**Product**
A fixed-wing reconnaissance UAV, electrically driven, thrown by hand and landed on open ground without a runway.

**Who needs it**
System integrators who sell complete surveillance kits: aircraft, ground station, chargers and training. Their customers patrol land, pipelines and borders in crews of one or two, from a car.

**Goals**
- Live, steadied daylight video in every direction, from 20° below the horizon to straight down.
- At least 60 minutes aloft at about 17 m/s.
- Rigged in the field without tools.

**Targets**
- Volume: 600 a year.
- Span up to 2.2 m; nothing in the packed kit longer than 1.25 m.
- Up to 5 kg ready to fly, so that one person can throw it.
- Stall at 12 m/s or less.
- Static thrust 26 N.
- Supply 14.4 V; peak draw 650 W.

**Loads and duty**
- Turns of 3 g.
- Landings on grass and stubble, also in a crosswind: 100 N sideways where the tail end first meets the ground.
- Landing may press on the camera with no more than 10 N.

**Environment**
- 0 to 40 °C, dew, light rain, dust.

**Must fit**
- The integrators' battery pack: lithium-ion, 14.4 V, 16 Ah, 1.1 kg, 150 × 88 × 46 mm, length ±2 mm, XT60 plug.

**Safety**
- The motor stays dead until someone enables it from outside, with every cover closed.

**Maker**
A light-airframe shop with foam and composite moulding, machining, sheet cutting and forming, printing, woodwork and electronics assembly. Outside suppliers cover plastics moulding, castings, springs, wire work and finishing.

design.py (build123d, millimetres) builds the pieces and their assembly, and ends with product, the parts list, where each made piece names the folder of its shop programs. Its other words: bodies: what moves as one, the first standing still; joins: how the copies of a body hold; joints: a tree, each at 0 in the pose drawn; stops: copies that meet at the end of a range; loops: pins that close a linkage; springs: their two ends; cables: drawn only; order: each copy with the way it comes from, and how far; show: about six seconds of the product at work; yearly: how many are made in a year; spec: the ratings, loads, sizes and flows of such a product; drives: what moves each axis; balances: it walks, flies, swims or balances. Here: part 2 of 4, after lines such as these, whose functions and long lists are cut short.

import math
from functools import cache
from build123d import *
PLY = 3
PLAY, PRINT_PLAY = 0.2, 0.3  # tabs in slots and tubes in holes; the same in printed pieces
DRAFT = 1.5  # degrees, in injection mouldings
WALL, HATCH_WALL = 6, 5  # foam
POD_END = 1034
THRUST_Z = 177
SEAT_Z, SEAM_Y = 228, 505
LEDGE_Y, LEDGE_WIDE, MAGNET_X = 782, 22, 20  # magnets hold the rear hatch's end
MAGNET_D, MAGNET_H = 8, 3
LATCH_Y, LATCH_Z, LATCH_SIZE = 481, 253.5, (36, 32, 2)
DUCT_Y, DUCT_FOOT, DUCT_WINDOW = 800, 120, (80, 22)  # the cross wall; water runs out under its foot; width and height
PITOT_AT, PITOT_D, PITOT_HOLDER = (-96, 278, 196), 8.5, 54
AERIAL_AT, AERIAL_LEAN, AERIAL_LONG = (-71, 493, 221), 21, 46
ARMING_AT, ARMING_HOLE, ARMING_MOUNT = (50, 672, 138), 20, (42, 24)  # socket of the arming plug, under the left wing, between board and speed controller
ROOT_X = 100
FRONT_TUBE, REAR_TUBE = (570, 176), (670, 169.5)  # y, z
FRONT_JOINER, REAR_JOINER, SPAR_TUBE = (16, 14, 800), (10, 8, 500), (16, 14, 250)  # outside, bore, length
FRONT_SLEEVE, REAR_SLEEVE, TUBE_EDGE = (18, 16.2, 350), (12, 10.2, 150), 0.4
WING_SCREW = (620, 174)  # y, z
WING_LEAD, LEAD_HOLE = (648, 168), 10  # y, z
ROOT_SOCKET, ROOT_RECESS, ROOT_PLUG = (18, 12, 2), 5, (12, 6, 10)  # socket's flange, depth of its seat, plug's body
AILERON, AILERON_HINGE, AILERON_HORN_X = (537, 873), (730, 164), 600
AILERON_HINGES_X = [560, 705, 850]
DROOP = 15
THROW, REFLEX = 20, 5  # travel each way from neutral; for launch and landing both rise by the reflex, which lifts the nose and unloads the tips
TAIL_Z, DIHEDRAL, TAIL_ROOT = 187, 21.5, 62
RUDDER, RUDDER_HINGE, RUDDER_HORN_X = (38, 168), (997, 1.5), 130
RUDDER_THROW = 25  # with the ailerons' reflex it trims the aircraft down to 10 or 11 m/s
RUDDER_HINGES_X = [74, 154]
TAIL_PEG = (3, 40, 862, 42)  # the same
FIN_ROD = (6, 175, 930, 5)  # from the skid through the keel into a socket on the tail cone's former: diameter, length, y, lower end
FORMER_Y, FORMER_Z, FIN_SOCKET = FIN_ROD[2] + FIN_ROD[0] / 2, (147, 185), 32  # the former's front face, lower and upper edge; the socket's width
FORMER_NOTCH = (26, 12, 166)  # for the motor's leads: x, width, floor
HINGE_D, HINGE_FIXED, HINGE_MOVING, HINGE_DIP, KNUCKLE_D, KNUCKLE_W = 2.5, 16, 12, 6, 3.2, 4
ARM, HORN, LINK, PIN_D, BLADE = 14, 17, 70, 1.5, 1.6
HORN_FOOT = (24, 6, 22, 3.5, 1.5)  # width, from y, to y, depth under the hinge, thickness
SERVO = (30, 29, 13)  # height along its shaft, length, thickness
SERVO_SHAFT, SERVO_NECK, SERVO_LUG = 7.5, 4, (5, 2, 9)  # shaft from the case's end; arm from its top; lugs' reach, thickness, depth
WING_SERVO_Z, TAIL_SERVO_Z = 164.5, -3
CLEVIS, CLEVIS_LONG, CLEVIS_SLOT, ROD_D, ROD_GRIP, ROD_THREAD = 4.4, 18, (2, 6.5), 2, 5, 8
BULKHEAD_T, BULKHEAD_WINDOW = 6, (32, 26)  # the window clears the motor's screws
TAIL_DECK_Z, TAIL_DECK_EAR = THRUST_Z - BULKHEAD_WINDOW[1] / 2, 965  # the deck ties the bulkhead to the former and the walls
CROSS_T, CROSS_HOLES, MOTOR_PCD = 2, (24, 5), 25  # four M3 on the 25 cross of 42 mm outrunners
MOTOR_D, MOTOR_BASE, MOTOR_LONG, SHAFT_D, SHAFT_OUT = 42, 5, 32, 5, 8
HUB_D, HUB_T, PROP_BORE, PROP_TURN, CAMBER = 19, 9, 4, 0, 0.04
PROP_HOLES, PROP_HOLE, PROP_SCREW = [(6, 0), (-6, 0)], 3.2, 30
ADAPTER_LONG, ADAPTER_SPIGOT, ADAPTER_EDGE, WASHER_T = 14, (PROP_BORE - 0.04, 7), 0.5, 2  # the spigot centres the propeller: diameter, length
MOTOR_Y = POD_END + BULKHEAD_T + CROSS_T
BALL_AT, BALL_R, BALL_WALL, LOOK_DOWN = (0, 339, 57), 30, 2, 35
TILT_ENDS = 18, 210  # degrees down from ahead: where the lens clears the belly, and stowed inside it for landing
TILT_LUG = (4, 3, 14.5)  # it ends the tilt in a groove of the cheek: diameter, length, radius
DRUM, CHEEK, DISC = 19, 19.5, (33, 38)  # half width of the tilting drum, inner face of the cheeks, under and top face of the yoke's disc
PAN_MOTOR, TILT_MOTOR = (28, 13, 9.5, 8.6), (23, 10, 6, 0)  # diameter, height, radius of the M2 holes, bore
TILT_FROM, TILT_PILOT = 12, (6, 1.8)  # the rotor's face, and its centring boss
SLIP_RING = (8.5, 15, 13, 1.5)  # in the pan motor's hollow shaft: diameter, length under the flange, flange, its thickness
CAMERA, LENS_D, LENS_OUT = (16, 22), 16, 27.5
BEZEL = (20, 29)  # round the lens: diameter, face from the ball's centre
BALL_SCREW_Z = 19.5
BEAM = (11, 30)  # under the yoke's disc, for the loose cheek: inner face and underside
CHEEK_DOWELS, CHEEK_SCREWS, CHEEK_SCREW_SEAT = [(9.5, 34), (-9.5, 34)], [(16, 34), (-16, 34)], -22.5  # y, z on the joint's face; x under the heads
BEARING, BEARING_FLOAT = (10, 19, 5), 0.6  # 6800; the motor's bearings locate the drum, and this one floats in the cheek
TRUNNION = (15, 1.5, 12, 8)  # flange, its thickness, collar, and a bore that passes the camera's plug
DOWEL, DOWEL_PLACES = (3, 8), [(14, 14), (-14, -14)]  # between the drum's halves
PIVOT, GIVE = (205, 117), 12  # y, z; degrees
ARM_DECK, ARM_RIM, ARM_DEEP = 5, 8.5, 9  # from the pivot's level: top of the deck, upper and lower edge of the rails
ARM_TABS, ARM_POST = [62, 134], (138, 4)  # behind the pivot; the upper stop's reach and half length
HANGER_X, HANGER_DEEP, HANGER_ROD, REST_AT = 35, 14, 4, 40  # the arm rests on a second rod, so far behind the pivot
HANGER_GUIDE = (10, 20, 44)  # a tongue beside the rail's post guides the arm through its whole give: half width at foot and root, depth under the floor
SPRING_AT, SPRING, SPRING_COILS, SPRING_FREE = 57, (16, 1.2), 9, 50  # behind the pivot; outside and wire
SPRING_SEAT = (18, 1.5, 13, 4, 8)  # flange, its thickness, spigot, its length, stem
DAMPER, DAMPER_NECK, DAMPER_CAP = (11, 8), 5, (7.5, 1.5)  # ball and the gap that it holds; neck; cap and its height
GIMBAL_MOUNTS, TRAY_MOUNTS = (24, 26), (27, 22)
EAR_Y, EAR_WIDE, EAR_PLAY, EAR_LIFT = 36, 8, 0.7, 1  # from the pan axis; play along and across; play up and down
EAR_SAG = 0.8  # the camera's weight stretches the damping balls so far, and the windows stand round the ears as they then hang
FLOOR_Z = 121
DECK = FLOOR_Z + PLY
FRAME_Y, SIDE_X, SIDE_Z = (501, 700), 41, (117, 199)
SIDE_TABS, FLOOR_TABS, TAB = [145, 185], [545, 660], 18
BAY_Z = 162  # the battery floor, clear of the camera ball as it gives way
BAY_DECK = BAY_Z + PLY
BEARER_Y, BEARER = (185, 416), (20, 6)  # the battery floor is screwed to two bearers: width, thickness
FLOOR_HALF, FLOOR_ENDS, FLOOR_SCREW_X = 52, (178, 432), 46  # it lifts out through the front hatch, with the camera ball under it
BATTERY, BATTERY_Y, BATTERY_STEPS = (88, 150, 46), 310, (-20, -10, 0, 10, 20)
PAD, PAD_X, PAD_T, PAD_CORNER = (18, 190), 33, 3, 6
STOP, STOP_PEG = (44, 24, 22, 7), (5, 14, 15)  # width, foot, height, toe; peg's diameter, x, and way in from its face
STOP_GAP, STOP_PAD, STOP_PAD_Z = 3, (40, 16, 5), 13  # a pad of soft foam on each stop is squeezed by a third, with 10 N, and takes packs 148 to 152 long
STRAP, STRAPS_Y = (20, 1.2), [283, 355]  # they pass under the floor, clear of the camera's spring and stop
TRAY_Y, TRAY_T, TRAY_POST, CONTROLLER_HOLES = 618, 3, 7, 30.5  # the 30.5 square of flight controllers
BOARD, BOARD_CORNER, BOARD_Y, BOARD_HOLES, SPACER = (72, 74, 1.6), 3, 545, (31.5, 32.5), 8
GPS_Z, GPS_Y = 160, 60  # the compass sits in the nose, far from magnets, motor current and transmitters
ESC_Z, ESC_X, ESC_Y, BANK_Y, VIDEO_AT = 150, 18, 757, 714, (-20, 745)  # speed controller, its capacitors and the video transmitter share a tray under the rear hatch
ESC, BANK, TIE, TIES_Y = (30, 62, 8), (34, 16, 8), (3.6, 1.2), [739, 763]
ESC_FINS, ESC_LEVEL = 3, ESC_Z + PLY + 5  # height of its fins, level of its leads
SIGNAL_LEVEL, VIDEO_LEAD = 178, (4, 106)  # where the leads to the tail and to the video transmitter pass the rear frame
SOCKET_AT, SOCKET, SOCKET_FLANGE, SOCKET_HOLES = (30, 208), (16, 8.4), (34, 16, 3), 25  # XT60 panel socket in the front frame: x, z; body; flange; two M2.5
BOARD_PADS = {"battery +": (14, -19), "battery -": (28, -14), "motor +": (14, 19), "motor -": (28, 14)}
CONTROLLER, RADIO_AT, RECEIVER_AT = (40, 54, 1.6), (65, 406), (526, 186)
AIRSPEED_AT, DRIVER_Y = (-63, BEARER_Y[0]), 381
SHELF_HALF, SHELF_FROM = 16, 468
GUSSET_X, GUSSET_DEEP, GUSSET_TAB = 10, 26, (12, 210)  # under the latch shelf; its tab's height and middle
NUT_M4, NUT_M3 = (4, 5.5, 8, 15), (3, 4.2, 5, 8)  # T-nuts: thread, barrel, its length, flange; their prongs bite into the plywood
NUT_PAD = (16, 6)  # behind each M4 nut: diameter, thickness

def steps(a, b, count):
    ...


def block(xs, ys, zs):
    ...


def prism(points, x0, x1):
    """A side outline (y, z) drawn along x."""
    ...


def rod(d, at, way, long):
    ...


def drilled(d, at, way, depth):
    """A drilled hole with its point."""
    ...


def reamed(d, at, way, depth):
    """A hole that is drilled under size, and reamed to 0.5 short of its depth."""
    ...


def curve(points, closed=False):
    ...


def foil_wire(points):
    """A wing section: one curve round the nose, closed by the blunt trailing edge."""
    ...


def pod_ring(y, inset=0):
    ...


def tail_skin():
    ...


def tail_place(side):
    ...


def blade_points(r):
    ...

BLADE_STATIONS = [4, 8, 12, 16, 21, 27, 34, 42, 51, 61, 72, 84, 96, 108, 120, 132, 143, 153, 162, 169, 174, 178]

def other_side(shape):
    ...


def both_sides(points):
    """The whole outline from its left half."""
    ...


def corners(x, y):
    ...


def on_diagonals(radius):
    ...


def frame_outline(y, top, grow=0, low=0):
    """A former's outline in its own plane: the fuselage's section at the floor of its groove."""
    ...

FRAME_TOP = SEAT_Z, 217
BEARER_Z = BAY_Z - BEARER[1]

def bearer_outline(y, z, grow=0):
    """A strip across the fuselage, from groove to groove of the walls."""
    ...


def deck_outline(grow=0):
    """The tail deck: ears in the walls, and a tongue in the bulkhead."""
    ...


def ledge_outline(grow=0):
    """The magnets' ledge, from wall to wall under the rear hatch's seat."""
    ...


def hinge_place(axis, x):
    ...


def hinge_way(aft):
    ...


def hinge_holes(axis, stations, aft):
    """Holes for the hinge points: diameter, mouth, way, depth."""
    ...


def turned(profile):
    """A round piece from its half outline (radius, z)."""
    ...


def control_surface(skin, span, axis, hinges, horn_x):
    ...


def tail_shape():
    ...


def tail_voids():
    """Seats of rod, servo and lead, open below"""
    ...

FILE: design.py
def tail_holes():
    d, long, y, end = TAIL_PEG
    return [*hinge_holes(RUDDER_HINGE, RUDDER_HINGES_X, -1), (d + 0.1, Vector(TAIL_ROOT, y, 0), Vector(1, 0, 0), end + long + 0.5 - TAIL_ROOT)]


@cache
def make_left_tail():
    with BuildPart() as p:
        add(tail_shape())
        add([*tail_voids(), *(drilled(*hole) for hole in tail_holes())], mode=Mode.SUBTRACT)
    return p.part


def make_right_tail():
    return other_side(make_left_tail())


@cache
def make_left_ruddervator():
    return control_surface(tail_skin(), RUDDER, RUDDER_HINGE, RUDDER_HINGES_X, RUDDER_HORN_X)


def make_right_ruddervator():
    return other_side(make_left_ruddervator())


# ---------------------------------------------------------------- linkages
HORN_EYE, EYE_D = 2.8, PIN_D + 0.1


def make_horn():
    """Round the hinge axis: the foot lies in the surface, the eye under the hinge."""
    wide, y0, y1, under, thick = HORN_FOOT
    with BuildPart() as p:
        with BuildSketch(Plane.YZ):
            Polygon((y0 + 3, -under - 0.5), (-2, 2 - HORN), (1.8, -2.1 - HORN), (y1 - 1, -under - thick - 1), (y1 - 1, -under - 0.5), align=None)
            with Locations((0, -HORN)):
                Circle(HORN_EYE + 0.1)
        extrude(amount=BLADE / 2, both=True)
        with BuildSketch(Plane.YZ):
            with Locations(((y0 + y1) / 2, -under - thick / 2)):
                Rectangle(y1 - y0, thick)
        extrude(amount=wide / 2, both=True)
        add(rod(EYE_D, (-2, 0, -HORN), (1, 0, 0), 4), mode=Mode.SUBTRACT)
    return p.part


CLEVIS_NOSE = 2.8
CLEVIS_END = CLEVIS_LONG - CLEVIS_NOSE
CLEVIS_BORE = ROD_GRIP + 1.8


def make_clevis():
    """Along +y from its pin."""
    slot, reach = CLEVIS_SLOT
    with BuildPart() as p:
        add(block((-CLEVIS / 2, CLEVIS / 2), (-CLEVIS_NOSE, CLEVIS_END), (-CLEVIS / 2, CLEVIS / 2)))
        fillet(p.edges().filter_by(Axis.X).group_by(Axis.Y)[0], CLEVIS / 2 - 0.4)
        add(block((-slot / 2, slot / 2), (-CLEVIS_NOSE, reach), (-CLEVIS, CLEVIS)), mode=Mode.SUBTRACT)
        add(rod(PIN_D - 0.05, (-CLEVIS, 0, 0), (1, 0, 0), 2 * CLEVIS), mode=Mode.SUBTRACT)
        add(rod(ROD_D, (0, CLEVIS_END, 0), (0, -1, 0), CLEVIS_BORE), mode=Mode.SUBTRACT)
    return p.part


ROD_LONG = LINK - 2 * (CLEVIS_END - ROD_GRIP)


def make_pushrod():
    with BuildPart() as p:
        Cylinder(ROD_D / 2, ROD_LONG, align=(Align.CENTER, Align.CENTER, Align.MIN))
    return p.part


def hinge_shank(aft, long):
    start = KNUCKLE_D / 2 + 0.3
    return rod(HINGE_D, hinge_way(aft) * start, hinge_way(aft), long - start)


def make_hinge_fork():
    with BuildPart() as p:
        add(rod(KNUCKLE_D, (-KNUCKLE_W / 2, 0, 0), (1, 0, 0), KNUCKLE_W))
        add(Rot(HINGE_DIP, 0, 0) * block((-KNUCKLE_W / 2, KNUCKLE_W / 2), (-2.2, 0), (-0.9, 0.9)))
        add(rod(KNUCKLE_D + 0.3, (-0.8, 0, 0), (1, 0, 0), 1.6), mode=Mode.SUBTRACT)
        add([hinge_shank(-1, HINGE_FIXED), rod(1, (-KNUCKLE_W / 2, 0, 0), (1, 0, 0), KNUCKLE_W)])
    return p.part


def make_hinge_tongue():
    with BuildPart() as p:
        add([rod(KNUCKLE_D, (-0.7, 0, 0), (1, 0, 0), 1.4), hinge_shank(1, HINGE_MOVING)])
        add(Rot(-HINGE_DIP, 0, 0) * block((-0.7, 0.7), (0, 2.5), (-0.9, 0.9)))
        add(rod(1.06, (-1, 0, 0), (1, 0, 0), 2), mode=Mode.SUBTRACT)
    return p.part


def make_servo_case():
    """The shaft lies along x; the origin is in the plane of the arm."""
    (high, long, thick), (reach, lug, sunk), top = SERVO, SERVO_LUG, -SERVO_NECK
    zs = -thick / 2, thick / 2
    with BuildPart() as p:
        add(block((top - high, top), (SERVO_SHAFT - long, SERVO_SHAFT), zs))
        fillet(p.edges().filter_by(Axis.X), 1)
        add(block((top - sunk, top - sunk + lug), (SERVO_SHAFT - long - reach, SERVO_SHAFT + reach), zs))
        add([rod(2.2, (top - sunk, y, 0), (1, 0, 0), lug) for y in (SERVO_SHAFT + reach / 2, SERVO_SHAFT - long - reach / 2)], mode=Mode.SUBTRACT)
        add(rod(11, (top, 0, 0), (1, 0, 0), 1.4))
        add(rod(5.06, (top - 6, 0, 0), (1, 0, 0), 8), mode=Mode.SUBTRACT)
    return p.part


def make_servo_arm():
    with BuildPart() as p:
        with BuildSketch(Plane.YZ):
            Polygon((-3.2, 0), (-2.3, -ARM), (2.3, -ARM), (3.2, 0), align=None)
            with Locations((0, -ARM)):
                Circle(2.4)
                Circle(EYE_D / 2, mode=Mode.SUBTRACT)
        extrude(amount=BLADE / 2, both=True)
        add([rod(7.4, (-2.4, 0, 0), (1, 0, 0), 3.6), rod(5, (-SERVO_NECK - 5.9, 0, 0), (1, 0, 0), 9), rod(4, (0, 0, 0), (1, 0, 0), 2.6)])
    return p.part


# ---------------------------------------------------------------- plywood frame
def window(wide, high, radius=0):
    face = Face.make_rect(wide, high)
    return face.fillet_2d(radius, face.vertices()) if radius else face


def disc(d):
    return Face(Wire.make_circle(d / 2))


def sheet(outline, tabs=(), holes=(), thick=PLY):
    """A flat piece: its outline, tabs (width, height, places) and holes (shape, places)."""
    face = outline if isinstance(outline, Face) else Face(Wire.make_polygon([(x, y, 0) for x, y in outline]))
    face = face if face.normal_at().Z > 0 else -face
    with BuildPart() as p:
        with BuildSketch():
            add(face)
            for wide, high, places in tabs:
                with Locations(*places):
                    Rectangle(wide, high)
            for shape, places in holes:
                with Locations(*places):
                    add(shape, mode=Mode.SUBTRACT)
        extrude(amount=thick, dir=(0, 0, 1))
    return p.part


FLOOR_MID, SIDE_MID = FLOOR_Z + PLY / 2, SIDE_X + PLY / 2
SIDE_SLOTS = window(PLY + PLAY, TAB + PLAY), [(s * SIDE_MID, z) for s in (1, -1) for z in SIDE_TABS]
FLOOR_SLOT = window(TAB + PLAY, PLY + PLAY)
TRAY_PLACES = [(x, TRAY_Y + y) for x, y in corners(*TRAY_MOUNTS)]
BOARD_PLACES = [(x, BOARD_Y + y) for x, y in corners(*BOARD_HOLES)]
VIDEO_PLACES = [(VIDEO_AT[0] + x, VIDEO_AT[1] + y) for x, y in corners(CONTROLLER_HOLES / 2, CONTROLLER_HOLES / 2)]
GIMBAL_PLACES = [(x, BALL_AT[1] + y) for x, y in corners(*GIMBAL_MOUNTS)]
FLOOR_PLACES = [(s * FLOOR_SCREW_X, y) for y in BEARER_Y for s in (1, -1)]
SOCKET_SCREWS = SOCKET_HOLES / 2, -SOCKET_HOLES / 2
CLEAR_M3, CLEAR_M25, CLEAR_M2 = 3.4, 2.9, 2.4
HANGER_TABS, HANGER_LONG = [222, BATTERY_Y, 392], 2 * (HANGER_X + PLY)


def make_front_frame():
    return sheet(frame_outline(FRAME_Y[0], FRAME_TOP[0]), holes=[
        SIDE_SLOTS, (FLOOR_SLOT, [(0, FLOOR_MID)]), (window(2 * SHELF_HALF + PLAY, 2 * PLY), [(0, SEAT_Z)]),
        (window(68, 64, 8), [(0, 163)]), (window(76, 30, 14), [(0, 98)]), (window(20, 56, 9), [(61, 168), (-61, 168)]),
        (window(SOCKET[0] + 2 * PLAY, SOCKET[1] + 2 * PLAY), [SOCKET_AT]), (disc(CLEAR_M25), [(SOCKET_AT[0] + x, SOCKET_AT[1]) for x in SOCKET_SCREWS]),
        (window(PLY + PLAY, GUSSET_TAB[0] + PLAY), [(s * GUSSET_X, GUSSET_TAB[1]) for s in (1, -1)]), (window(26, 14, 6), [(-SOCKET_AT[0], SOCKET_AT[1])])])


def make_rear_frame():
    """It is the baffle ahead of the cooling air: its slots only pass the plugs of the leads."""
    return sheet(frame_outline(FRAME_Y[1], FRAME_TOP[1]), holes=[
        SIDE_SLOTS, (FLOOR_SLOT, [(0, FLOOR_MID), (VIDEO_AT[0], ESC_Z + PLY / 2)]), (window(16, 7, 3), [(ESC_X, ESC_LEVEL)]), (window(12, 5, 2), [(0, SIGNAL_LEVEL), VIDEO_LEAD])])


def make_side_frame():
    y0, y1, (z0, z1) = FRAME_Y[0] + PLY, FRAME_Y[1], SIDE_Z
    return sheet([(y0, z0), (y1, z0), (y1, z1), (y0, z1)], [(2 * PLY, TAB, [(y, z) for y in (y0, y1) for z in SIDE_TABS])], [
        (disc(FRONT_JOINER[0] + PLAY), [FRONT_TUBE]), (disc(REAR_JOINER[0] + PLAY), [REAR_TUBE]), (disc(4.5), [WING_SCREW]), (disc(LEAD_HOLE), [WING_LEAD]),
        (FLOOR_SLOT, [(y, FLOOR_MID) for y in FLOOR_TABS]), (window(38, 38, 8), [(532, 151)]), (window(80, 24, 8), [(602, 144)]),
        (window(36, 22, 6), [(ARMING_AT[1], ARMING_AT[2] + 3)]), (window(22, 24, 8), [(598, 178)])])


def make_equipment_floor():
    y0, y1 = FRAME_Y[0] + PLY, FRAME_Y[1]
    return sheet(both_sides([(SIDE_X, y0), (SIDE_X, y1)]), [(2 * PLY, TAB, [(s * SIDE_X, y) for s in (1, -1) for y in FLOOR_TABS]), (TAB, 2 * PLY, [(0, y0), (0, y1)])],
                 [(disc(CLEAR_M3), BOARD_PLACES), (disc(DAMPER_NECK), TRAY_PLACES), (window(46, 60, 10), [(0, BOARD_Y)]), (window(36, 60, 10), [(0, TRAY_Y)]), (window(56, 32, 10), [(0, y1 - 26)])])


def bearer(y):
    return sheet(bearer_outline(y, BEARER_Z), holes=[(disc(NUT_M3[1] + 0.1), [at for at in FLOOR_PLACES if at[1] == y])], thick=BEARER[1])


def make_front_bearer():
    return bearer(BEARER_Y[0])


def make_rear_bearer():
    return bearer(BEARER_Y[1])


def make_battery_floor():
    (front, rear), (peg, peg_x, peg_in), spring_y = FLOOR_ENDS, STOP_PEG, PIVOT[0] + SPRING_AT
    return sheet(Pos(0, (front + rear) / 2) * window(2 * FLOOR_HALF, rear - front, 4), holes=[
        (disc(CLEAR_M3), FLOOR_PLACES), (window(3, STRAP[0] + 2, 1), [(s * (BATTERY[0] / 2 + 1.4), y) for s in (1, -1) for y in STRAPS_Y]),
        (disc(peg + PLAY), [(x, BATTERY_Y + y + step) for x, y in corners(peg_x, BATTERY[1] / 2 + STOP_GAP - peg_in) for step in BATTERY_STEPS]),
        (window(PLY + PLAY, TAB + PLAY), [(s * (HANGER_X + PLY / 2), y) for s in (1, -1) for y in HANGER_TABS]), (disc(SPRING_SEAT[4] + PLAY), [(0, spring_y)]),
        (window(46, 56, 10), [(0, BATTERY_Y)]), (window(54, 22, 10), [(0, front + 28)])])


def make_camera_hanger():
    """A stringer under the battery floor, notched for the straps; its front end reaches down to the arm's pivot and rest, and its tongue guides the arm."""
    (y, z), y0, y1, low = PIVOT, BEARER_Y[0] + BEARER[0] / 2 + 2, BEARER_Y[1] - BEARER[0] / 2 - 2, BAY_Z - HANGER_DEEP
    (rest_y, rest_z), (foot, root, deep), mid = REST_ROD, HANGER_GUIDE, BALL_AT[1]
    guide = [(mid - root, low), (mid - foot, BAY_Z - deep), (mid + foot, BAY_Z - deep), (mid + root, low)]
    return sheet([(y0, BAY_Z), (y0, z - 6), (rest_y - 6, rest_z - 7), (rest_y + 6, rest_z - 7), (rest_y + 26, low), *guide, (y1, low), (y1, BAY_Z)], [(TAB, 2 * PLY, [(at, BAY_Z) for at in HANGER_TABS])], [
        (disc(HANGER_ROD + 0.1), [PIVOT, REST_ROD]), (window(STRAP[0] + 2, 4), [(at, BAY_Z) for at in STRAPS_Y]), (window(38, 26, 10), [(y + 24, z + 17)])])


def make_nut_pad():
    return sheet(disc(NUT_PAD[0]), holes=[(disc(NUT_M4[1] + 0.1), [(0, 0)])], thick=NUT_PAD[1])


def make_latch_shelf():
    return sheet(both_sides([(SHELF_HALF - 4, SHELF_FROM), (SHELF_HALF, SHELF_FROM + 4), (SHELF_HALF, FRAME_Y[0] + PLY)]), holes=[(disc(NUT_M4[1] + 0.1), [(0, LATCH_Y)])])


def make_latch_gusset():
    y, top = FRAME_Y[0], SEAT_Z - PLY
    return sheet([(y, top), (SHELF_FROM + 4, top), (SHELF_FROM + 4, top - 4), (y - 4, top - GUSSET_DEEP), (y, top - GUSSET_DEEP)], [(2 * PLY, GUSSET_TAB[0], [(y, GUSSET_TAB[1])])])


def make_gps_shelf():
    return sheet(bearer_outline(GPS_Y, GPS_Z))


def make_rear_ledge():
    return sheet(ledge_outline(), holes=[(disc(MAGNET_D + PLAY), [(-MAGNET_X, 0), (MAGNET_X, 0)])])


def make_esc_tray():
    """From a slot of the rear frame to the sill of the cross wall's window."""
    y, half = FRAME_Y[1] + PLY, DUCT_WINDOW[0] / 2 - PLAY / 2
    return sheet(both_sides([(half, y), (half, DUCT_Y + WALL)]), [(TAB, 2 * PLY, [(VIDEO_AT[0], y)])], [
        (disc(CLEAR_M3), VIDEO_PLACES), (window(22, 36, 6), [VIDEO_AT]), (window(30, 24, 6), [(VIDEO_AT[0], DUCT_Y - 18)]), (window(16, 48, 7), [(ESC_X, ESC_Y)]),
        (window(3, TIE[0] + 2, 1), [(ESC_X + s * (ESC[0] / 2 + 1.4), at) for s in (1, -1) for at in TIES_Y])])


def make_fin_former():
    """It hands the fin's side load to the walls of the tail cone."""
    (low, top), (x, wide, floor) = FORMER_Z, FORMER_NOTCH
    return sheet(frame_outline(FORMER_Y, top, low=low), holes=[(FLOOR_SLOT, [(0, TAIL_DECK_Z + PLY / 2)]), (window(wide, 2 * (top - floor), 4), [(x, top)])])


def make_fin_socket():
    """As thick as the fin's rod, and bonded to the former's face; the rod is bonded into its slot, and bears on the slot's end."""
    (d, long, _, foot), (low, top) = FIN_ROD, FORMER_Z
    return sheet(both_sides([(FIN_SOCKET / 2, low), (FIN_SOCKET / 2, top)]), holes=[(window(d + 0.1, 2 * (foot + long - low)), [(0, low)])], thick=d)


def make_tail_deck():
    return sheet(deck_outline(), [(TAB, 2 * PLY, [(0, FORMER_Y + PLY)])], [(window(16, 76, 7), [(0, TAIL_DECK_EAR + TAB)])])


def make_bulkhead():
    outline = Face(Wire([curve([(p.X, p.Z - THRUST_Z, 0) for p in pod_ring(POD_END)], True)]))
    return sheet(outline, holes=[(window(*BULKHEAD_WINDOW), [(0, 0)]), (disc(NUT_M3[1] + 0.1), corners(*CROSS_HOLES))], thick=BULKHEAD_T)


def make_gimbal_plate():
    """Its ears reach into the rails; its tail carries the gimbal driver, and shields it from the well's spray."""
    (x, y), side, end, tail = GIMBAL_MOUNTS, ARM_HALF - EAR_PLAY, EAR_Y + EAR_WIDE / 2 + 3, DRIVER_Y - BALL_AT[1] + 15
    outline = both_sides([(12, -20), (x - 4, -end), (side, -end), (side, 6 - y), (18, -12), (18, 12), (side, y - 6), (side, end), (18, end), (18, tail)])
    return sheet(outline, [(2 * PLY, EAR_WIDE, corners(side, EAR_Y))], [
        (disc(DAMPER_NECK), corners(x, y)), (disc(CLEAR_M2), on_diagonals(PAN_MOTOR[2])), (disc(SLIP_RING[0] + PLAY), [(0, 0)]), (window(12, 6, 2), [(0, PLATE_SLOT)])])


def make_battery_pad():
    return sheet(window(*PAD, PAD_CORNER), thick=PAD_T)


def make_stop_pad():
    return sheet(window(*STOP_PAD[:2], PAD_CORNER), thick=STOP_PAD[2])

def make_battery_stop():
    """Along +y from the face that carries its pad. Its pegs stand in the floor, and the strapped pack holds its foot down."""
    (wide, foot, high, toe), (peg, peg_x, peg_in), wall, rib = STOP, STOP_PEG, PAD_T, 2.4
    with BuildPart() as p:
        with BuildSketch():  # the wall, and a rib at each side
            Rectangle(wide, wall + toe, align=(Align.CENTER, Align.MIN))
            with Locations((0, wall)):
                RectangleRounded(wide - 2 * rib, 2 * toe, 1, align=(Align.CENTER, Align.MIN), mode=Mode.SUBTRACT)
        extrude(amount=high, taper=DRAFT)
        add(prism([(wall + toe, 2), (wall + toe, high), (wall - 1, high)], -wide, wide), mode=Mode.SUBTRACT)
        with BuildSketch():
            with Locations((0, 1)):
                Rectangle(wide, foot + 1, align=(Align.CENTER, Align.MAX))
        extrude(amount=PAD_T, taper=DRAFT)
        fillet(p.edges().filter_by(Axis.X).filter_by_position(Axis.Z, PAD_T - 0.1, PAD_T + 0.1).sort_by(Axis.Y)[-1], 1.5)
        with BuildSketch():
            with Locations((peg_x, -peg_in), (-peg_x, -peg_in)):
                Circle(peg / 2)
        extrude(amount=-PLY, taper=DRAFT)
    return p.part


def make_controller_tray():
    x, y = TRAY_MOUNTS
    posts = corners(CONTROLLER_HOLES / 2, CONTROLLER_HOLES / 2)
    with BuildPart() as p:
        with BuildSketch():
            RectangleRounded(2 * x + DAMPER[0], 2 * y + DAMPER[0], DAMPER[0] / 2)
            RectangleRounded(20, 36, 6, mode=Mode.SUBTRACT)
            with Locations(*corners(x, y)):
                Circle(DAMPER_NECK / 2, mode=Mode.SUBTRACT)
        extrude(amount=TRAY_T)
        with BuildSketch(Plane.XY.offset(TRAY_T)):
            with Locations(*posts):
                Circle(4.2)
                Circle(2, mode=Mode.SUBTRACT)
        extrude(amount=TRAY_POST)
    return p.part


def make_power_board():
    return sheet(window(*BOARD[:2], BOARD_CORNER), holes=[(disc(3.2), corners(*BOARD_HOLES)), (disc(3.75), BOARD_PADS.values())], thick=BOARD[2])


# ---------------------------------------------------------------- propeller drive
def make_motor_cross():
    (x, y), half = CROSS_HOLES, BULKHEAD_WINDOW[1] / 2
    with BuildPart() as p:
        with BuildSketch():
            RectangleRounded(2 * x + 9, 2 * half, 11)
            Circle(4.5, mode=Mode.SUBTRACT)
            with Locations(*corners(x, y), *on_diagonals(MOTOR_PCD / 2)):
                Circle(CLEAR_M3 / 2, mode=Mode.SUBTRACT)
        extrude(amount=CROSS_T)
    return p.part


def make_motor_stator():
    with BuildPart() as p:
        add(turned([(0, 0), (MOTOR_D / 2 - 2, 0), (MOTOR_D / 2, 2), (MOTOR_D / 2, MOTOR_BASE), (17.5, MOTOR_BASE), (17.5, MOTOR_LONG - 6), (0, MOTOR_LONG - 6)]))
        add([rod(SHAFT_D + 0.04, (0, 0, 0), (0, 0, 1), MOTOR_LONG), *(rod(3, (x, y, 0), (0, 0, 1), MOTOR_BASE) for x, y in on_diagonals(MOTOR_PCD / 2))], mode=Mode.SUBTRACT)
    return p.part


BELL_T = 5.8


def make_motor_rotor():
    r, back, end = MOTOR_D / 2, MOTOR_LONG - BELL_T, MOTOR_LONG + SHAFT_OUT
    with BuildPart() as p:
        add(turned([(0, 0.5), (SHAFT_D / 2, 0.5), (SHAFT_D / 2, back), (17.8, back), (17.8, MOTOR_BASE + 0.4), (r, MOTOR_BASE + 0.4), (r, MOTOR_LONG - 1.5),
                    (r - 1.5, MOTOR_LONG), (SHAFT_D / 2, MOTOR_LONG), (SHAFT_D / 2, end - 0.4), (SHAFT_D / 2 - 0.4, end), (0, end)]))
        with Locations((0, 0, MOTOR_LONG - 3)), PolarLocations(15.5, 12):  # cooling holes
            Cylinder(2, 6, mode=Mode.SUBTRACT)
        add([rod(3, (x, y, back), (0, 0, 1), BELL_T) for x, y in PROP_HOLES], mode=Mode.SUBTRACT)
    return p.part


ADAPTER_BORE, ADAPTER_DRILL = (SHAFT_D + 0.02, SHAFT_OUT + 0.5), (4.8, SHAFT_OUT + 1)


def make_prop_adapter():
    """The motor's shaft centres it, and its spigot the propeller; the two screws take the torque."""
    r, spigot, end, e = HUB_D / 2, ADAPTER_SPIGOT[0] / 2, ADAPTER_LONG + ADAPTER_SPIGOT[1], ADAPTER_EDGE
    with BuildPart() as p:
        add(turned([(0, 0), (r, 0), (r, ADAPTER_LONG - e), (r - e, ADAPTER_LONG), (spigot, ADAPTER_LONG), (spigot, end - e), (spigot - e, end), (0, end)]))
        add([rod(ADAPTER_BORE[0], (0, 0, 0), (0, 0, 1), ADAPTER_BORE[1]), drilled(ADAPTER_DRILL[0], (0, 0, 0), (0, 0, 1), ADAPTER_DRILL[1])], mode=Mode.SUBTRACT)
        with Locations(*PROP_HOLES):
            Hole(PROP_HOLE / 2)
    return p.part


def make_prop_washer():
    return sheet(disc(HUB_D), holes=[(disc(PROP_HOLE), PROP_HOLES)], thick=WASHER_T)


def make_propeller():
    blade = Solid.make_loft([foil_wire(blade_points(r)) for r in BLADE_STATIONS])
    with BuildPart() as p:
        Cylinder(HUB_D / 2, HUB_T)
        with PolarLocations(0, 2):
            add(blade)
        Hole(PROP_BORE / 2)
        with Locations(*PROP_HOLES):
            Hole(PROP_HOLE / 2)
    return p.part


# ---------------------------------------------------------------- camera ball; each piece round the ball's centre, the lens toward -y
TILT_TO = TILT_FROM + TILT_MOTOR[1]
BEARING_FROM = CHEEK + 0.5


def ball(radius):
    return Rot(0, 90, 0) * Solid.make_sphere(radius)


def turret(x0, x1, top):
    """A slice of the yoke's outer form: a ball below its centre, a cylinder above."""
    with BuildPart() as p:
        with BuildSketch(Plane.YZ):
            with BuildLine():
                Polyline((BALL_R, 0), (BALL_R, top), (0, top), (0, -BALL_R))
                RadiusArc((0, -BALL_R), (BALL_R, 0), -BALL_R)
            make_face()
        revolve(axis=Axis.Z)
        add(block((x0, x1), (-BALL_R, BALL_R), (-BALL_R, top)), mode=Mode.INTERSECT)
    return p.part


def drum_half(side):
    """What both halves of the tilting drum have: shell, camera cradle, lens hole and the bosses of screws and dowels."""
    (wide, high), inner = CAMERA, BALL_R - BALL_WALL
    cradle, seat = high / 2 + BALL_WALL, (high + PRINT_PLAY) / 2
    with BuildPart() as hollow:
        add(ball(inner) & block((-side, side * (DRUM - BALL_WALL)), (-inner, inner), (-inner, inner)))
        add(block((side * 4, side * DRUM), (-cradle, cradle), (-cradle, cradle)), mode=Mode.SUBTRACT)
        add([rod(7, (0, y, z), (side, 0, 0), DRUM) for y, z in ((0, BALL_SCREW_Z), (0, -BALL_SCREW_Z), *DOWEL_PLACES)], mode=Mode.SUBTRACT)
        if side > 0:
            add(rod(ROTOR_SEAT + 2 * BALL_WALL, (TILT_FROM - BALL_WALL, 0, 0), (1, 0, 0), DRUM), mode=Mode.SUBTRACT)
    with BuildPart() as p:
        add([ball(BALL_R), rod(BEZEL[0], (0, 0, 0), (0, -1, 0), BEZEL[1])])
        add(block((0, side * DRUM), (-BALL_R, BALL_R), (-BALL_R, BALL_R)), mode=Mode.INTERSECT)
        add(hollow.part, mode=Mode.SUBTRACT)
        add(block((0, wide / 2 if side > 0 else -wide / 2 - PRINT_PLAY), (-seat, seat), (-seat, seat)), mode=Mode.SUBTRACT)
        recess, floor = (19, TILT_FROM) if side > 0 else (high, DRUM)  # room for screw heads, or for the leads' loop
        add(rod(recess, (0, 0, 0), (side, 0, 0), floor - BALL_WALL), mode=Mode.SUBTRACT)
        add(rod(LENS_D + PLAY, (0, 0, 0), (0, -1, 0), BALL_R), mode=Mode.SUBTRACT)
        for seat in drum_seats(side):
            add(reamed(*seat), mode=Mode.SUBTRACT)
    return p.part


DOWEL_TIGHT, DOWEL_FREE, DOWEL_DEEP, ROTOR_SEAT = DOWEL[0] - 0.04, DOWEL[0] + 0.02, DOWEL[1] / 2 + 1, TILT_MOTOR[0] + 2


def drum_seats(side):
    """Reamed in one jig from the parting face, so that motor and trunnion run true to each other: diameter, mouth, way, depth."""
    way, dowel = Vector(side, 0, 0), DOWEL_TIGHT if side > 0 else DOWEL_FREE
    axle, wall = (TILT_PILOT[0] + 0.02, TILT_FROM) if side > 0 else (TRUNNION[2] + 0.04, DRUM)
    return [*((dowel, Vector(0, y, z), way, DOWEL_DEEP) for y, z in DOWEL_PLACES), (axle, way * (wall - BALL_WALL), way, BALL_WALL + 1)]


def make_drum_motor_half():
    with BuildPart() as p:
        add(drum_half(1))
        add(rod(ROTOR_SEAT, (TILT_FROM, 0, 0), (1, 0, 0), DRUM), mode=Mode.SUBTRACT)
        add([rod(CLEAR_M2, (0, y, z), (1, 0, 0), DRUM) for y, z in on_diagonals(TILT_MOTOR[2])], mode=Mode.SUBTRACT)
        add([rod(1.8, (0, 0, z), (1, 0, 0), 7.5) for z in (BALL_SCREW_Z, -BALL_SCREW_Z)], mode=Mode.SUBTRACT)
    return p.part


BALL_SCREW_SEAT = -4


def make_drum_bearing_half():
    lug, long, radius = TILT_LUG
    with BuildPart() as p:
        add(drum_half(-1))
        add(Rot(-sum(TILT_ENDS) / 2, 0, 0) * rod(lug, (-DRUM, 0, -radius), (-1, 0, 0), long))  # it points down at mid-range
        for z in (BALL_SCREW_Z, -BALL_SCREW_Z):
            add([rod(CLEAR_M2, (0, 0, z), (-1, 0, 0), DRUM), rod(4.6, (BALL_SCREW_SEAT, 0, z), (-1, 0, 0), DRUM)], mode=Mode.SUBTRACT)
    return p.part


TRUNNION_COLLAR, TRUNNION_EDGE = BEARING_FROM - DRUM + BALL_WALL, 0.3
TRUNNION_SEAT = BEARING[0] + 0.005  # k5: the bearing is pressed on while the drum is open and the flange can be backed
CHEEK_SEAT, CHEEK_FLOOR = BEARING[1] + 0.02, BEARING_FROM + BEARING[2] + BEARING_FLOAT  # H7: the outer ring slides
STATOR_SEAT = TILT_MOTOR[0] + 0.04


def make_trunnion():
    """Along z from the drum's inner wall; the camera's leads run through it in a slit sleeve, which goes in once their plug has passed."""
    (flange, thick, collar, bore), seat, edge, end = TRUNNION, TRUNNION_SEAT / 2, TRUNNION_EDGE, TRUNNION_COLLAR + BEARING[2]
    return turned([(bore / 2, -thick), (flange / 2, -thick), (flange / 2, 0), (collar / 2, 0), (collar / 2, TRUNNION_COLLAR), (seat, TRUNNION_COLLAR), (seat, end - edge), (seat - edge, end), (bore / 2, end)])


LEAD_WAY = 4  # width of the leads' grooves in the yoke


def make_yoke():
    """The stator's seat, the face for the loose cheek and the dowels' holes are all cut from one side, in line."""
    (under, top), (inner, low), half = DISC, BEAM, LEAD_WAY / 2
    with BuildPart() as p:
        add(turret(-CHEEK, BALL_R, top))
        add([block((-CHEEK, CHEEK), (-BALL_R, BALL_R), (-BALL_R, low)), block((-inner, CHEEK), (-BALL_R, BALL_R), (0, under))], mode=Mode.SUBTRACT)
        add(rod(STATOR_SEAT, (CHEEK, 0, 0), (1, 0, 0), TILT_TO - CHEEK), mode=Mode.SUBTRACT)
        for y, z in on_diagonals(TILT_MOTOR[2]):
            add([rod(CLEAR_M2, (CHEEK, y, z), (1, 0, 0), BALL_R), rod(4.4, (TILT_TO + 2, y, z), (1, 0, 0), BALL_R)], mode=Mode.SUBTRACT)
        for x, y in on_diagonals(PAN_MOTOR[2]):
            add([rod(CLEAR_M2, (x, y, under), (0, 0, 1), top), rod(4.4, (x, y, under), (0, 0, 1), 2)], mode=Mode.SUBTRACT)
        for dowel, screw_at in zip(CHEEK_DOWELS, CHEEK_SCREWS):
            add([*reamed(DOWEL_TIGHT, (-CHEEK, *dowel), (1, 0, 0), DOWEL_DEEP), rod(1.8, (-CHEEK, *screw_at), (1, 0, 0), 7.5)], mode=Mode.SUBTRACT)
        add(block((2 - BALL_R, TILT_TO + 2), (-half, half), (under + 1.2, top)), mode=Mode.SUBTRACT)
        add(block((CHEEK, TILT_TO + 2), (-LEAD_WAY, LEAD_WAY), (TILT_MOTOR[0] / 2 - 1, top)), mode=Mode.SUBTRACT)  # passes the tilt motor's plug
        add(block((CHEEK, TILT_TO + 2), (-13, 13), (15, under - 2)), mode=Mode.SUBTRACT)
    return p.part


def make_yoke_cheek():
    """The camera's lead is laid into an open slot, and meets the slip ring's lead in a plug in the pocket above."""
    outer, floor, top, half, (lug, long, radius) = CHEEK_SEAT, CHEEK_FLOOR, DISC[1], LEAD_WAY / 2, TILT_LUG
    sweep = TILT_ENDS[1] - TILT_ENDS[0] - 2 * math.degrees(PRINT_PLAY / radius)
    with BuildPart() as p:
        add(turret(-BALL_R, -CHEEK, top))
        with BuildSketch(Plane.YZ.offset(-CHEEK)):  # groove of the drum's lug
            SlotArc(Edge.make_circle(radius, start_angle=270 - sweep / 2, end_angle=270 + sweep / 2), lug + 2 * PRINT_PLAY)
        extrude(amount=-long, mode=Mode.SUBTRACT)
        add([rod(outer, (-CHEEK, 0, 0), (-1, 0, 0), floor - CHEEK), rod(outer - 2.4, (-CHEEK, 0, 0), (-1, 0, 0), floor + 1 - CHEEK)], mode=Mode.SUBTRACT)
        add(Solid.make_cone(outer / 2 + 0.4, outer / 2, 0.4, Plane((-CHEEK, 0, 0), z_dir=(-1, 0, 0))), mode=Mode.SUBTRACT)
        add([block((2 - BALL_R, -CHEEK), (-half, half), (-half, top)), block((2 - BALL_R, -CHEEK), (-half - 3, half + 3), (outer / 2 + 3, top))], mode=Mode.SUBTRACT)
        for dowel, screw_at in zip(CHEEK_DOWELS, CHEEK_SCREWS):
            add(reamed(DOWEL_FREE, (-CHEEK, *dowel), (-1, 0, 0), DOWEL_DEEP), mode=Mode.SUBTRACT)
            add([rod(CLEAR_M2, (-CHEEK, *screw_at), (-1, 0, 0), BALL_R), rod(4.6, (CHEEK_SCREW_SEAT, *screw_at), (-1, 0, 0), BALL_R)], mode=Mode.SUBTRACT)
    return p.part


MOTOR_TAP = 3.5


def gimbal_motor(size, rotor):
    """Along z from the rotor's face; the stator's hub runs in the rotor. The shaft is hollow, or ends in a centring boss."""
    d, high, radius, bore = size
    split_at, hub, floor = high * 0.6, 12 if bore else 8, 3
    with BuildPart() as p:
        if rotor:
            add(rod(d, (0, 0, 0), (0, 0, 1), split_at))
            add(rod(hub + 0.04, (0, 0, floor), (0, 0, 1), high), mode=Mode.SUBTRACT)
            if not bore:
                add(rod(TILT_PILOT[0], (0, 0, 0), (0, 0, -1), TILT_PILOT[1]))
        else:
            add([rod(d, (0, 0, split_at + 0.2), (0, 0, 1), high - split_at - 0.2), rod(hub, (0, 0, floor + 0.1), (0, 0, 1), high - floor - 1)])
        add([rod(2, (x, y, 0 if rotor else high), (0, 0, 1 if rotor else -1), MOTOR_TAP) for x, y in on_diagonals(radius)], mode=Mode.SUBTRACT)
        if bore:
            add(rod(bore, (0, 0, 0), (0, 0, 1), high), mode=Mode.SUBTRACT)
    return p.part


def make_camera():
    wide, high = CAMERA
    with BuildPart() as p:
        Box(wide, high, high)
        add(rod(LENS_D - 0.2, (0, 0, 0), (0, -1, 0), LENS_OUT))
    return p.part


def slip_ring(rotor):
    """Down from its flange, which lies on the gimbal plate; the pan motor's rotor drives its lower end."""
    d, long, flange, thick = SLIP_RING
    r, end, spindle = d / 2, 2.5 - long, 2
    if rotor:
        return turned([(0, -long), (r, -long), (r, end - 0.2), (spindle, end - 0.2), (spindle, -2.1), (0, -2.1)])
    return turned([(0, -2), (spindle + 0.02, -2), (spindle + 0.02, end), (r, end), (r, 0), (flange / 2, 0), (flange / 2, thick), (0, thick)])


# ---------------------------------------------------------------- the camera's sprung arm
REST_ROD = PIVOT[0] + REST_AT, PIVOT[1] - ARM_DEEP - HANGER_ROD / 2
SPRING_FITTED = BAY_Z - 2 * SPRING_SEAT[1] - PIVOT[1] - ARM_DECK
ARM_HALF, ARM_REACH = HANGER_X - PLAY - PLY, BALL_AT[1] - PIVOT[0]  # inner face of the rails; from the pivot to the pan axis
ARM_END = ARM_REACH + GIMBAL_MOUNTS[1] + DAMPER[0] / 2
PLATE_Z = BALL_AT[2] + DISC[1] + PAN_MOTOR[1]
PLATE_SLOT = 18  # behind the pan axis; it passes the pan motor's plug


def make_arm_rail():
    """Round its pivot. It rests on the second rod, and its post meets the battery floor at the end of the give."""
    (reach, half), turn, nose = ARM_POST, math.radians(GIVE), 7
    post = [(y, (BAY_Z - PIVOT[1] - y * math.sin(turn)) / math.cos(turn)) for y in (reach + half, reach - half)]
    ear_z, ear_reach = PLATE_Z + PLY / 2 - EAR_SAG - PIVOT[1], EAR_Y + EAR_WIDE / 2 + 5
    low, front, back = ear_z - PLY / 2 - EAR_LIFT - 4, ARM_REACH - ear_reach, ARM_REACH + ear_reach
    return sheet([(-nose, ARM_RIM), (-nose, -nose), (REST_AT - 10, -ARM_DEEP), (SPRING_AT + 10, -ARM_DEEP), (front, low), (back, low), (back, 0), (ARM_END, ARM_DECK),
                  (reach + 3 * half, ARM_RIM), *post, (reach - 3 * half, ARM_RIM)],
                 holes=[(disc(HANGER_ROD + PLAY), [(0, 0)]), (FLOOR_SLOT, [(y, ARM_DECK - PLY / 2) for y in ARM_TABS]),
                        (window(EAR_WIDE + 2 * EAR_PLAY, PLY + 2 * EAR_LIFT), [(ARM_REACH + s * EAR_Y, ear_z) for s in (1, -1)])])


def make_arm_deck():
    """Between the rails: it carries the spring's seat and the camera's damping balls."""
    front = SPRING_AT - SPRING_SEAT[0] / 2 - 2
    return sheet(both_sides([(ARM_HALF, front), (ARM_HALF, ARM_END)]), [(2 * PLY, TAB, [(s * ARM_HALF, y) for s in (1, -1) for y in ARM_TABS])], [
        (disc(SPRING_SEAT[4] + PLAY), [(0, SPRING_AT)]), (disc(DAMPER_NECK), [(x, ARM_REACH + y) for x, y in corners(*GIMBAL_MOUNTS)]),
        (window(48, 40, 8), [(0, ARM_REACH)]), (window(48, 32, 8), [(0, SPRING_AT + 28)])])


def make_spring_seat():
    """Along z from the plywood, with its stem in a hole there."""
    flange, thick, spigot, long, stem = SPRING_SEAT
    return turned([(2, -PLY), (stem / 2 - 0.5, -PLY), (stem / 2, 0.5 - PLY), (stem / 2, 0), (flange / 2, 0), (flange / 2, thick), (spigot / 2, thick), (spigot / 2 - 1, thick + long), (2, thick + long)])


def make_camera_spring():
    return ring(SPRING[0], SPRING[0] - 2 * SPRING[1], SPRING_FITTED)


# ---------------------------------------------------------------- bought units and fasteners
def tube(outside, bore, long, lead_in=None):
    """Along x. lead_in: the ends are chamfered, "male" outside and "female" in the bore."""
    with BuildPart() as p:
        with BuildSketch(Plane.YZ):
            Circle(outside / 2)
            if bore:
                Circle(bore / 2, mode=Mode.SUBTRACT)
        extrude(amount=long)
        if lead_in:
            chamfer(p.edges().filter_by(GeomType.CIRCLE).group_by(SortBy.RADIUS)[-1 if lead_in == "male" else 0], TUBE_EDGE)
    return p.part


def ring(outside, bore, high, edge=0):
    r, b = outside / 2, bore / 2
    return turned([(b, 0), (r - edge, 0), (r, edge), (r, high - edge), (r - edge, high), (b, high)] if edge else [(b, 0), (r, 0), (r, high), (b, high)])


def screw(d, long, head, high, socket=0, point=0):
    """Origin under the head, shank toward -z; a hexagon socket, or else a cross recess."""
    r, end = d / 2, point or 0.12 * d
    with BuildPart() as p:
        add(turned([(0, -long), (0.2 if point else r - end, -long), (r, end - long), (r, 0), (head / 2, 0), (head / 2, 0.3 * high), (0.42 * head, 0.7 * high), (0.28 * head, high), (0, high)]))
        with BuildSketch(Plane.XY.offset(high)):
            if socket:
                RegularPolygon(socket / 2, 6, major_radius=False)
            else:
                Rectangle(0.5 * head, 0.5)
                Rectangle(0.5, 0.5 * head)
        extrude(amount=-0.6 * high, mode=Mode.SUBTRACT)
    return p.part


def hexagon(flats, bore, high):
    with BuildPart() as p:
        with BuildSketch():
            RegularPolygon(flats / 2, 6, major_radius=False)
        extrude(amount=high)
        add(rod(bore, (0, 0, 0), (0, 0, 1), high), mode=Mode.SUBTRACT)
    return p.part


def t_nut(d, barrel, long, flange):
    return turned([(d / 2, -1), (flange / 2, -1), (flange / 2, 0), (barrel / 2, 0), (barrel / 2, long), (d / 2, long)])


THUMB_LONG, THUMB_HEAD = 70, (16, 3.5)  # DIN 653


def make_wing_screw():
    d, high = THUMB_HEAD
    with BuildPart() as p:
        add(turned([(0, -THUMB_LONG), (1.5, -THUMB_LONG), (2, 0.5 - THUMB_LONG), (2, 0), (d / 2, 0), (d / 2, high), (0, high)]))
        with Locations((0, 0, high / 2)), PolarLocations(d / 2 + 0.6, 10):
            Cylinder(1.3, high, mode=Mode.SUBTRACT)
    return p.part


def make_damper():
    """A hollow ball between two plates; its caps are pulled through their holes."""
    (d, gap), neck, (cap, high), wall = DAMPER, DAMPER_NECK / 2, DAMPER_CAP, 0.9
    bore, low, top = neck - 1.2, -PLY - high, gap + PLY + high
    with BuildPart() as p:
        with BuildSketch(Plane.XZ):
            with BuildLine():
                Polyline((bore, wall), (bore, low), (neck - 0.3, low), (cap / 2, -PLY), (neck, -PLY), (neck, 0), (cap / 2, 0))
                ThreePointArc((cap / 2, 0), (d / 2, gap / 2), (cap / 2, gap))
                Polyline((cap / 2, gap), (neck, gap), (neck, gap + PLY), (cap / 2, gap + PLY), (neck - 0.3, top), (bore, top), (bore, gap - wall), (cap / 2 - 0.5, gap - wall))
                ThreePointArc((cap / 2 - 0.5, gap - wall), (d / 2 - wall, gap / 2), (cap / 2 - 0.5, wall))
                Line((cap / 2 - 0.5, wall), (bore, wall))
            make_face()
        revolve(axis=Axis.Z)
    return p.part


def module(wide, long, high, blocks=(), rods=(), holes=(), radius=2):
    """An electronic unit on z = 0: its board or case, and the chips, plugs and aerials on it."""
    with BuildPart() as p:
        with BuildSketch():
            RectangleRounded(wide, long, radius)
            for at in holes:
                with Locations(at):
                    Circle(1.6, mode=Mode.SUBTRACT)
        extrude(amount=high)
        add([*(block((x - a / 2, x + a / 2), (y - b / 2, y + b / 2), (high, high + h)) for x, y, a, b, h in blocks), *(rod(*r) for r in rods)])
    return p.part


PITCH, HEADER_Y, HEADER_H, SERVO_PLUG_H = 2.54, 22, 2.5, 14  # servo plugs: three pins at 2.54
HEADER_X = [k * PITCH for k in range(-2, 3)]
# Keyed sockets: length, depth, height, and height with the plug in. JST GH for signals, 1 A a pin; JST VH for the servo rail, 10 A
GH4, GH6, VH2 = (8.25, 4.25, 4.2, 7.3), (10.75, 4.25, 4.2, 7.3), (7.9, 8.5, 9.4, 16.5)
PORTS = {  # on the flight controller: socket, x, y, turn
    "receiver": (GH4, -14.5, -22, 0), "airspeed": (GH4, -17, -6.5, 90), "gimbal": (GH4, -14.5, 22, 0),
    "logic": (GH6, 10, -22, 0), "GPS": (GH6, -17, 5.5, 90), "radio": (GH6, 17, -5.5, 90), "servos": (VH2, -3, -22, 0)}
SOCKET_WALL = 0.7


def port_places(kind):
    return [Pos(x, y, CONTROLLER[2]) * Rot(0, 0, turn) for socket, x, y, turn in PORTS.values() if socket == kind]


def keyed_plug(kind, grip=0.02):
    """It stands on the floor of its socket; a rib on one side is its key."""
    x, y, zs = kind[0] / 2 - SOCKET_WALL + grip, kind[1] / 2 - SOCKET_WALL + grip, (SOCKET_WALL, kind[3])
    return block((-x, x), (-y, y), zs) + block((-1, 1), (0, kind[1] / 2), zs)


def make_controller():
    pins = [(0.9, (x, HEADER_Y + k * PITCH, CONTROLLER[2]), (0, 0, 1), HEADER_H + 6) for x in HEADER_X for k in (-1, 0, 1)]
    with BuildPart() as p:
        add(module(*CONTROLLER, [(0, 0, 12, 12, 1.4), (9, 0, 4, 4, 1), (0, HEADER_Y, 5 * PITCH, 3 * PITCH, HEADER_H)], pins, corners(CONTROLLER_HOLES / 2, CONTROLLER_HOLES / 2)))
        for kind in (GH4, GH6, VH2):
            with Locations(*port_places(kind)):
                Box(*kind[:3], align=(Align.CENTER, Align.CENTER, Align.MIN))
                add(keyed_plug(kind, 0), mode=Mode.SUBTRACT)
    return p.part


VIDEO, VIDEO_SINK, VIDEO_FAN = (36, 36, 1.6), (24, 2, 5), (22, 6)  # the sink's side, base and fins; the fan's diameter and height


def make_video_transmitter():
    """A board on the 30.5 square, with heat sink, fan and upright antenna."""
    (side, base, fins), (fan, high) = VIDEO_SINK, VIDEO_FAN
    top = VIDEO[2] + base + fins
    with BuildPart() as p:
        add(module(*VIDEO, [(0, 0, side, side, base), *((x, 0, 1.2, side, base + fins) for x in steps(-10.5, 10.5, 6))], [(4, (0, 15, VIDEO[2]), (0, 0, 1), 50)],
                   corners(CONTROLLER_HOLES / 2, CONTROLLER_HOLES / 2)))
        with BuildSketch(Plane.XY.offset(top)):
            RectangleRounded(side, side, 2)
            Circle(fan / 2, mode=Mode.SUBTRACT)
            Circle(5)
            with PolarLocations(fan / 2 - 3, 5):
                Rectangle(7, 1)
        extrude(amount=high)
    return p.part


def make_servo_plug():
    with BuildPart() as p:
        Box(PITCH - 0.14, 3 * PITCH, SERVO_PLUG_H, align=(Align.CENTER, Align.CENTER, Align.MIN))
        add([rod(0.9, (0, k * PITCH, 0), (0, 0, 1), 6.5) for k in (-1, 0, 1)], mode=Mode.SUBTRACT)
    return p.part


CONTACTS, CONTACT_X, SOCKET_BACK = (-4, 0, 4), ROOT_SOCKET[2] + 0.2 - ROOT_RECESS, 12


def make_root_socket():
    """Along x from the root face: three pads of 3.4 on a flange that lies in the fuselage's recess."""
    wide, high, thick = ROOT_SOCKET
    with BuildPart() as p:
        with BuildSketch(Plane.YZ.offset(-ROOT_RECESS)):
            RectangleRounded(wide, high, 3)
        extrude(amount=thick)
        add([rod(LEAD_HOLE - 0.1, (-SOCKET_BACK, 0, 0), (1, 0, 0), SOCKET_BACK - ROOT_RECESS), *(rod(3.4, (CONTACT_X, y, 0), (-1, 0, 0), 1) for y in CONTACTS)])
    return p.part


def make_root_plug():
    """Its flange lies on the root rib; three spring pins, drawn pressed in by 1.5, meet the socket's pads up to 1.2 off centre."""
    wide, high, long = ROOT_PLUG
    with BuildPart() as p:
        add([block((0, long), (-wide / 2, wide / 2), (-high / 2, high / 2)), block((-1.5, 0), (-wide / 2 - 1.5, wide / 2 + 1.5), (-high / 2 - 1.5, high / 2 + 1.5))])
        add([rod(1, (CONTACT_X, y, 0), (1, 0, 0), -CONTACT_X) for y in CONTACTS])
    return p.part


BATTERY_EDGE = 8


def make_battery():
    wide, long, high = BATTERY
    with BuildPart() as p:
        with BuildSketch(Plane.XZ):
            RectangleRounded(wide, high, BATTERY_EDGE, align=(Align.CENTER, Align.MIN))
        extrude(amount=long / 2, both=True)
        fillet(p.edges().group_by(Axis.Y)[0] + p.edges().group_by(Axis.Y)[-1], 2)
    return p.part


def strap_loop(band, across, high, edge):
    """A band (width, thickness) round a unit and under its floor."""
    wide, thick = band
    with BuildPart() as p:
        with BuildSketch(Plane.XZ):
            for grow, mode in ((thick, Mode.ADD), (0, Mode.SUBTRACT)):
                half = across / 2 + grow
                face = Face(Wire.make_polygon([(-half, -grow, 0), (half, -grow, 0), (half, high + grow, 0), (-half, high + grow, 0)]))
                add(face.fillet_2d(edge + grow, face.vertices().group_by(Axis.Y)[-1]), mode=mode)
        extrude(amount=wide / 2, both=True)
    return p.part


SOCKET_LONG, PLUG_LONG, POLES = 12, 16, 7.2  # XT60


def make_socket():
    """Its flange lies on the frame's front face, y = 0."""
    (wide, high), (across, up, thick) = SOCKET, SOCKET_FLANGE
    with BuildPart() as p:
        add([block((-wide / 2, wide / 2), (0, SOCKET_LONG), (-high / 2, high / 2)), block((-across / 2, across / 2), (-thick, 0), (-up / 2, up / 2))])
        add(block((1 - wide / 2, wide / 2 - 1), (-thick, 8 - thick), (1 - high / 2, high / 2 - 1)), mode=Mode.SUBTRACT)
        add([rod(2.5, (x, 0, 0), (0, -1, 0), thick) for x in SOCKET_SCREWS], mode=Mode.SUBTRACT)
    return p.part


def make_plug():
    """Its split pins grip in the socket."""
    (wide, high), wall, face = SOCKET, 0.98, -SOCKET_FLANGE[2]
    with BuildPart() as p:
        add([block((-wide / 2, wide / 2), (face - PLUG_LONG, face), (-high / 2, high / 2)), block((wall - wide / 2, wide / 2 - wall), (face, face + 7.5), (wall - high / 2, high / 2 - wall))])
    return p.part


def make_arming_plug():
    """A loop of wire joins its poles, and is the handle."""
    with BuildPart() as p:
        add(make_plug())
        with Locations((0, -SOCKET_FLANGE[2] - PLUG_LONG - 6, 0)):
            Torus(8, 2)
    return p.part


AERIAL_FOOT = 13


def make_aerial():
    return turned([(0, -AERIAL_FOOT), (2, -AERIAL_FOOT), (2, 2), (0.9, 4), (0.9, AERIAL_LONG), (0, AERIAL_LONG)])


# ---------------------------------------------------------------- places
SIDES = (1, -1)
UP, DOWN, AFT, AHEAD, LEFT, RIGHT = [0, 0, 1], [0, 0, -1], [0, 1, 0], [0, -1, 0], [1, 0, 0], [-1, 0, 0]


def facing(at, way):
    """A place whose z points this way."""
    return Location(Plane(at, z_dir=way))


def turned_way(place, way):
    return list((place * Pos(way)).position - place.position)


def outboard(side):
    """Turns a piece that runs along +x to run outward on this side."""
    return Rot(0, 0, 90 - 90 * side)


class Control:
    """One control surface with its hinges, servo, rod and horn."""

    def __init__(self, name, side, base, axis, x, servo_z, hinges, angle, ends):
        self.name, self.side, self.base, self.range = name, side, base, [end - angle for end in ends]
        swing = Rot(angle, 0, 0)
        self.hinge = base * hinge_place(axis, side * x)
        self.horn = self.hinge * swing
        self.surface = self.horn * Pos(-side * x, -axis[0], -axis[1])
        self.forks = [base * hinge_place(axis, side * h) for h in hinges]
        self.tongues = [fork * swing for fork in self.forks]
        shaft = Vector(0, -LINK, servo_z - axis[1])
        eye = Vector(0, 0, -HORN).rotate(Axis.X, angle)
        reach = eye - shaft
        crank = math.degrees(math.atan2(reach.Z, reach.Y) - math.acos((ARM ** 2 + reach.length ** 2 - LINK ** 2) / (2 * ARM * reach.length))) + 90
        tip = shaft + Vector(0, 0, -ARM).rotate(Axis.X, crank)
        self.shaft = self.hinge * Pos(shaft)
        self.case = self.shaft * Rot(0, 90 - 90 * side, 0)
        self.arm = self.shaft * Rot(crank, 0, 0) * outboard(side)
        link = self.hinge * Pos(tip) * Rot(math.degrees(math.atan2((eye - tip).Z, (eye - tip).Y)), 0, 0)
        self.clevises = [link, link * Pos(0, LINK, 0) * Rot(0, 0, 180)]
        self.rod = link * Pos(0, CLEVIS_END - ROD_GRIP, 0) * Rot(-90, 0, 0)
        self.axis, self.below = turned_way(base, LEFT), turned_way(base, DOWN)


CONTROLS = [*(Control(f"{name} aileron", side, Location(), AILERON_HINGE, AILERON_HORN_X, WING_SERVO_Z, AILERON_HINGES_X, -DROOP, (-THROW, THROW + REFLEX)) for name, side in zip(("left", "right"), SIDES)),
            *(Control(f"{name} ruddervator", side, tail_place(side), RUDDER_HINGE, RUDDER_HORN_X, TAIL_SERVO_Z, RUDDER_HINGES_X, 0, (-RUDDER_THROW, RUDDER_THROW)) for name, side in zip(("left", "right"), SIDES))]
PIN_LONG = 5


def on_thrust_line(y):
    return Pos(0, y, THRUST_Z) * Rot(-90, 0, 0)


def on_shaft(y):
    return Pos(0, y, THRUST_Z) * Rot(0, PROP_TURN, 0) * Rot(-90, 0, 0)


PAN = Pos(BALL_AT)
TILT = PAN * Rot(LOOK_DOWN, 0, 0)
TRAY_Z, BOARD_Z = DECK + DAMPER[1], DECK + SPACER
CONTROLLER_Z, BOARD_TOP = TRAY_Z + TRAY_T + TRAY_POST, BOARD_Z + BOARD[2]
POST_PLACES = [(x, TRAY_Y + y) for x, y in corners(CONTROLLER_HOLES / 2, CONTROLLER_HOLES / 2)]
BATTERY_Z = BAY_DECK + PAD_T
SPRING_FOOT = Vector(0, PIVOT[0] + SPRING_AT, PIVOT[1] + ARM_DECK + SPRING_SEAT[1])
PITOT_TIP = Pos(PITOT_AT) * Pos(0, -PITOT_HOLDER, 0) * Rot(90, 0, 0)
NUT_PLACES = [*(facing((s * (ROOT_X + PLY + NUT_PAD[1]), *WING_SCREW), (-s, 0, 0)) for s in SIDES), Pos(0, LATCH_Y, SEAT_Z - PLY - NUT_PAD[1])]
SOCKET_PLACE, ARMING_PLACE = Pos(SOCKET_AT[0], FRAME_Y[0], SOCKET_AT[1]), Pos(ARMING_AT) * Rot(0, 0, 90)
STOP_PLACES = [Pos(0, BATTERY_Y, BAY_DECK) * outboard(s) * Pos(0, BATTERY[1] / 2 + STOP_GAP) for s in SIDES]
GPS, RADIO, RECEIVER, AIRSPEED, DRIVER = (30, 30, 3), (26, 44, 6), (28, 16, 3), (16, 22, 3), (30, 24, 3)
NOZZLES, GYRO, VIDEO_Z = (3, -3), (7, 14, 2), ESC_Z + PLY + SPACER

BUTTON_SCREWS = {  # every M3 x 6, by what it holds
    "spacers": [facing((x, y, FLOOR_Z), DOWN) for x, y in BOARD_PLACES], "board": [Pos(x, y, BOARD_TOP) for x, y in BOARD_PLACES],
    "controller": [Pos(x, y, CONTROLLER_Z + CONTROLLER[2]) for x, y in POST_PLACES],
    "video spacers": [facing((x, y, ESC_Z), DOWN) for x, y in VIDEO_PLACES], "video": [Pos(x, y, VIDEO_Z + VIDEO[2]) for x, y in VIDEO_PLACES],
    "motor": [facing((x, MOTOR_Y - CROSS_T, THRUST_Z + z), AHEAD) for x, z in on_diagonals(MOTOR_PCD / 2)]}


def copies(name, first, count=1):
    return [f"{name}-{first + k}" for k in range(count)]


def buttons(use):
    return copies("Button screw", 4 * list(BUTTON_SCREWS).index(use) + 1, 4)
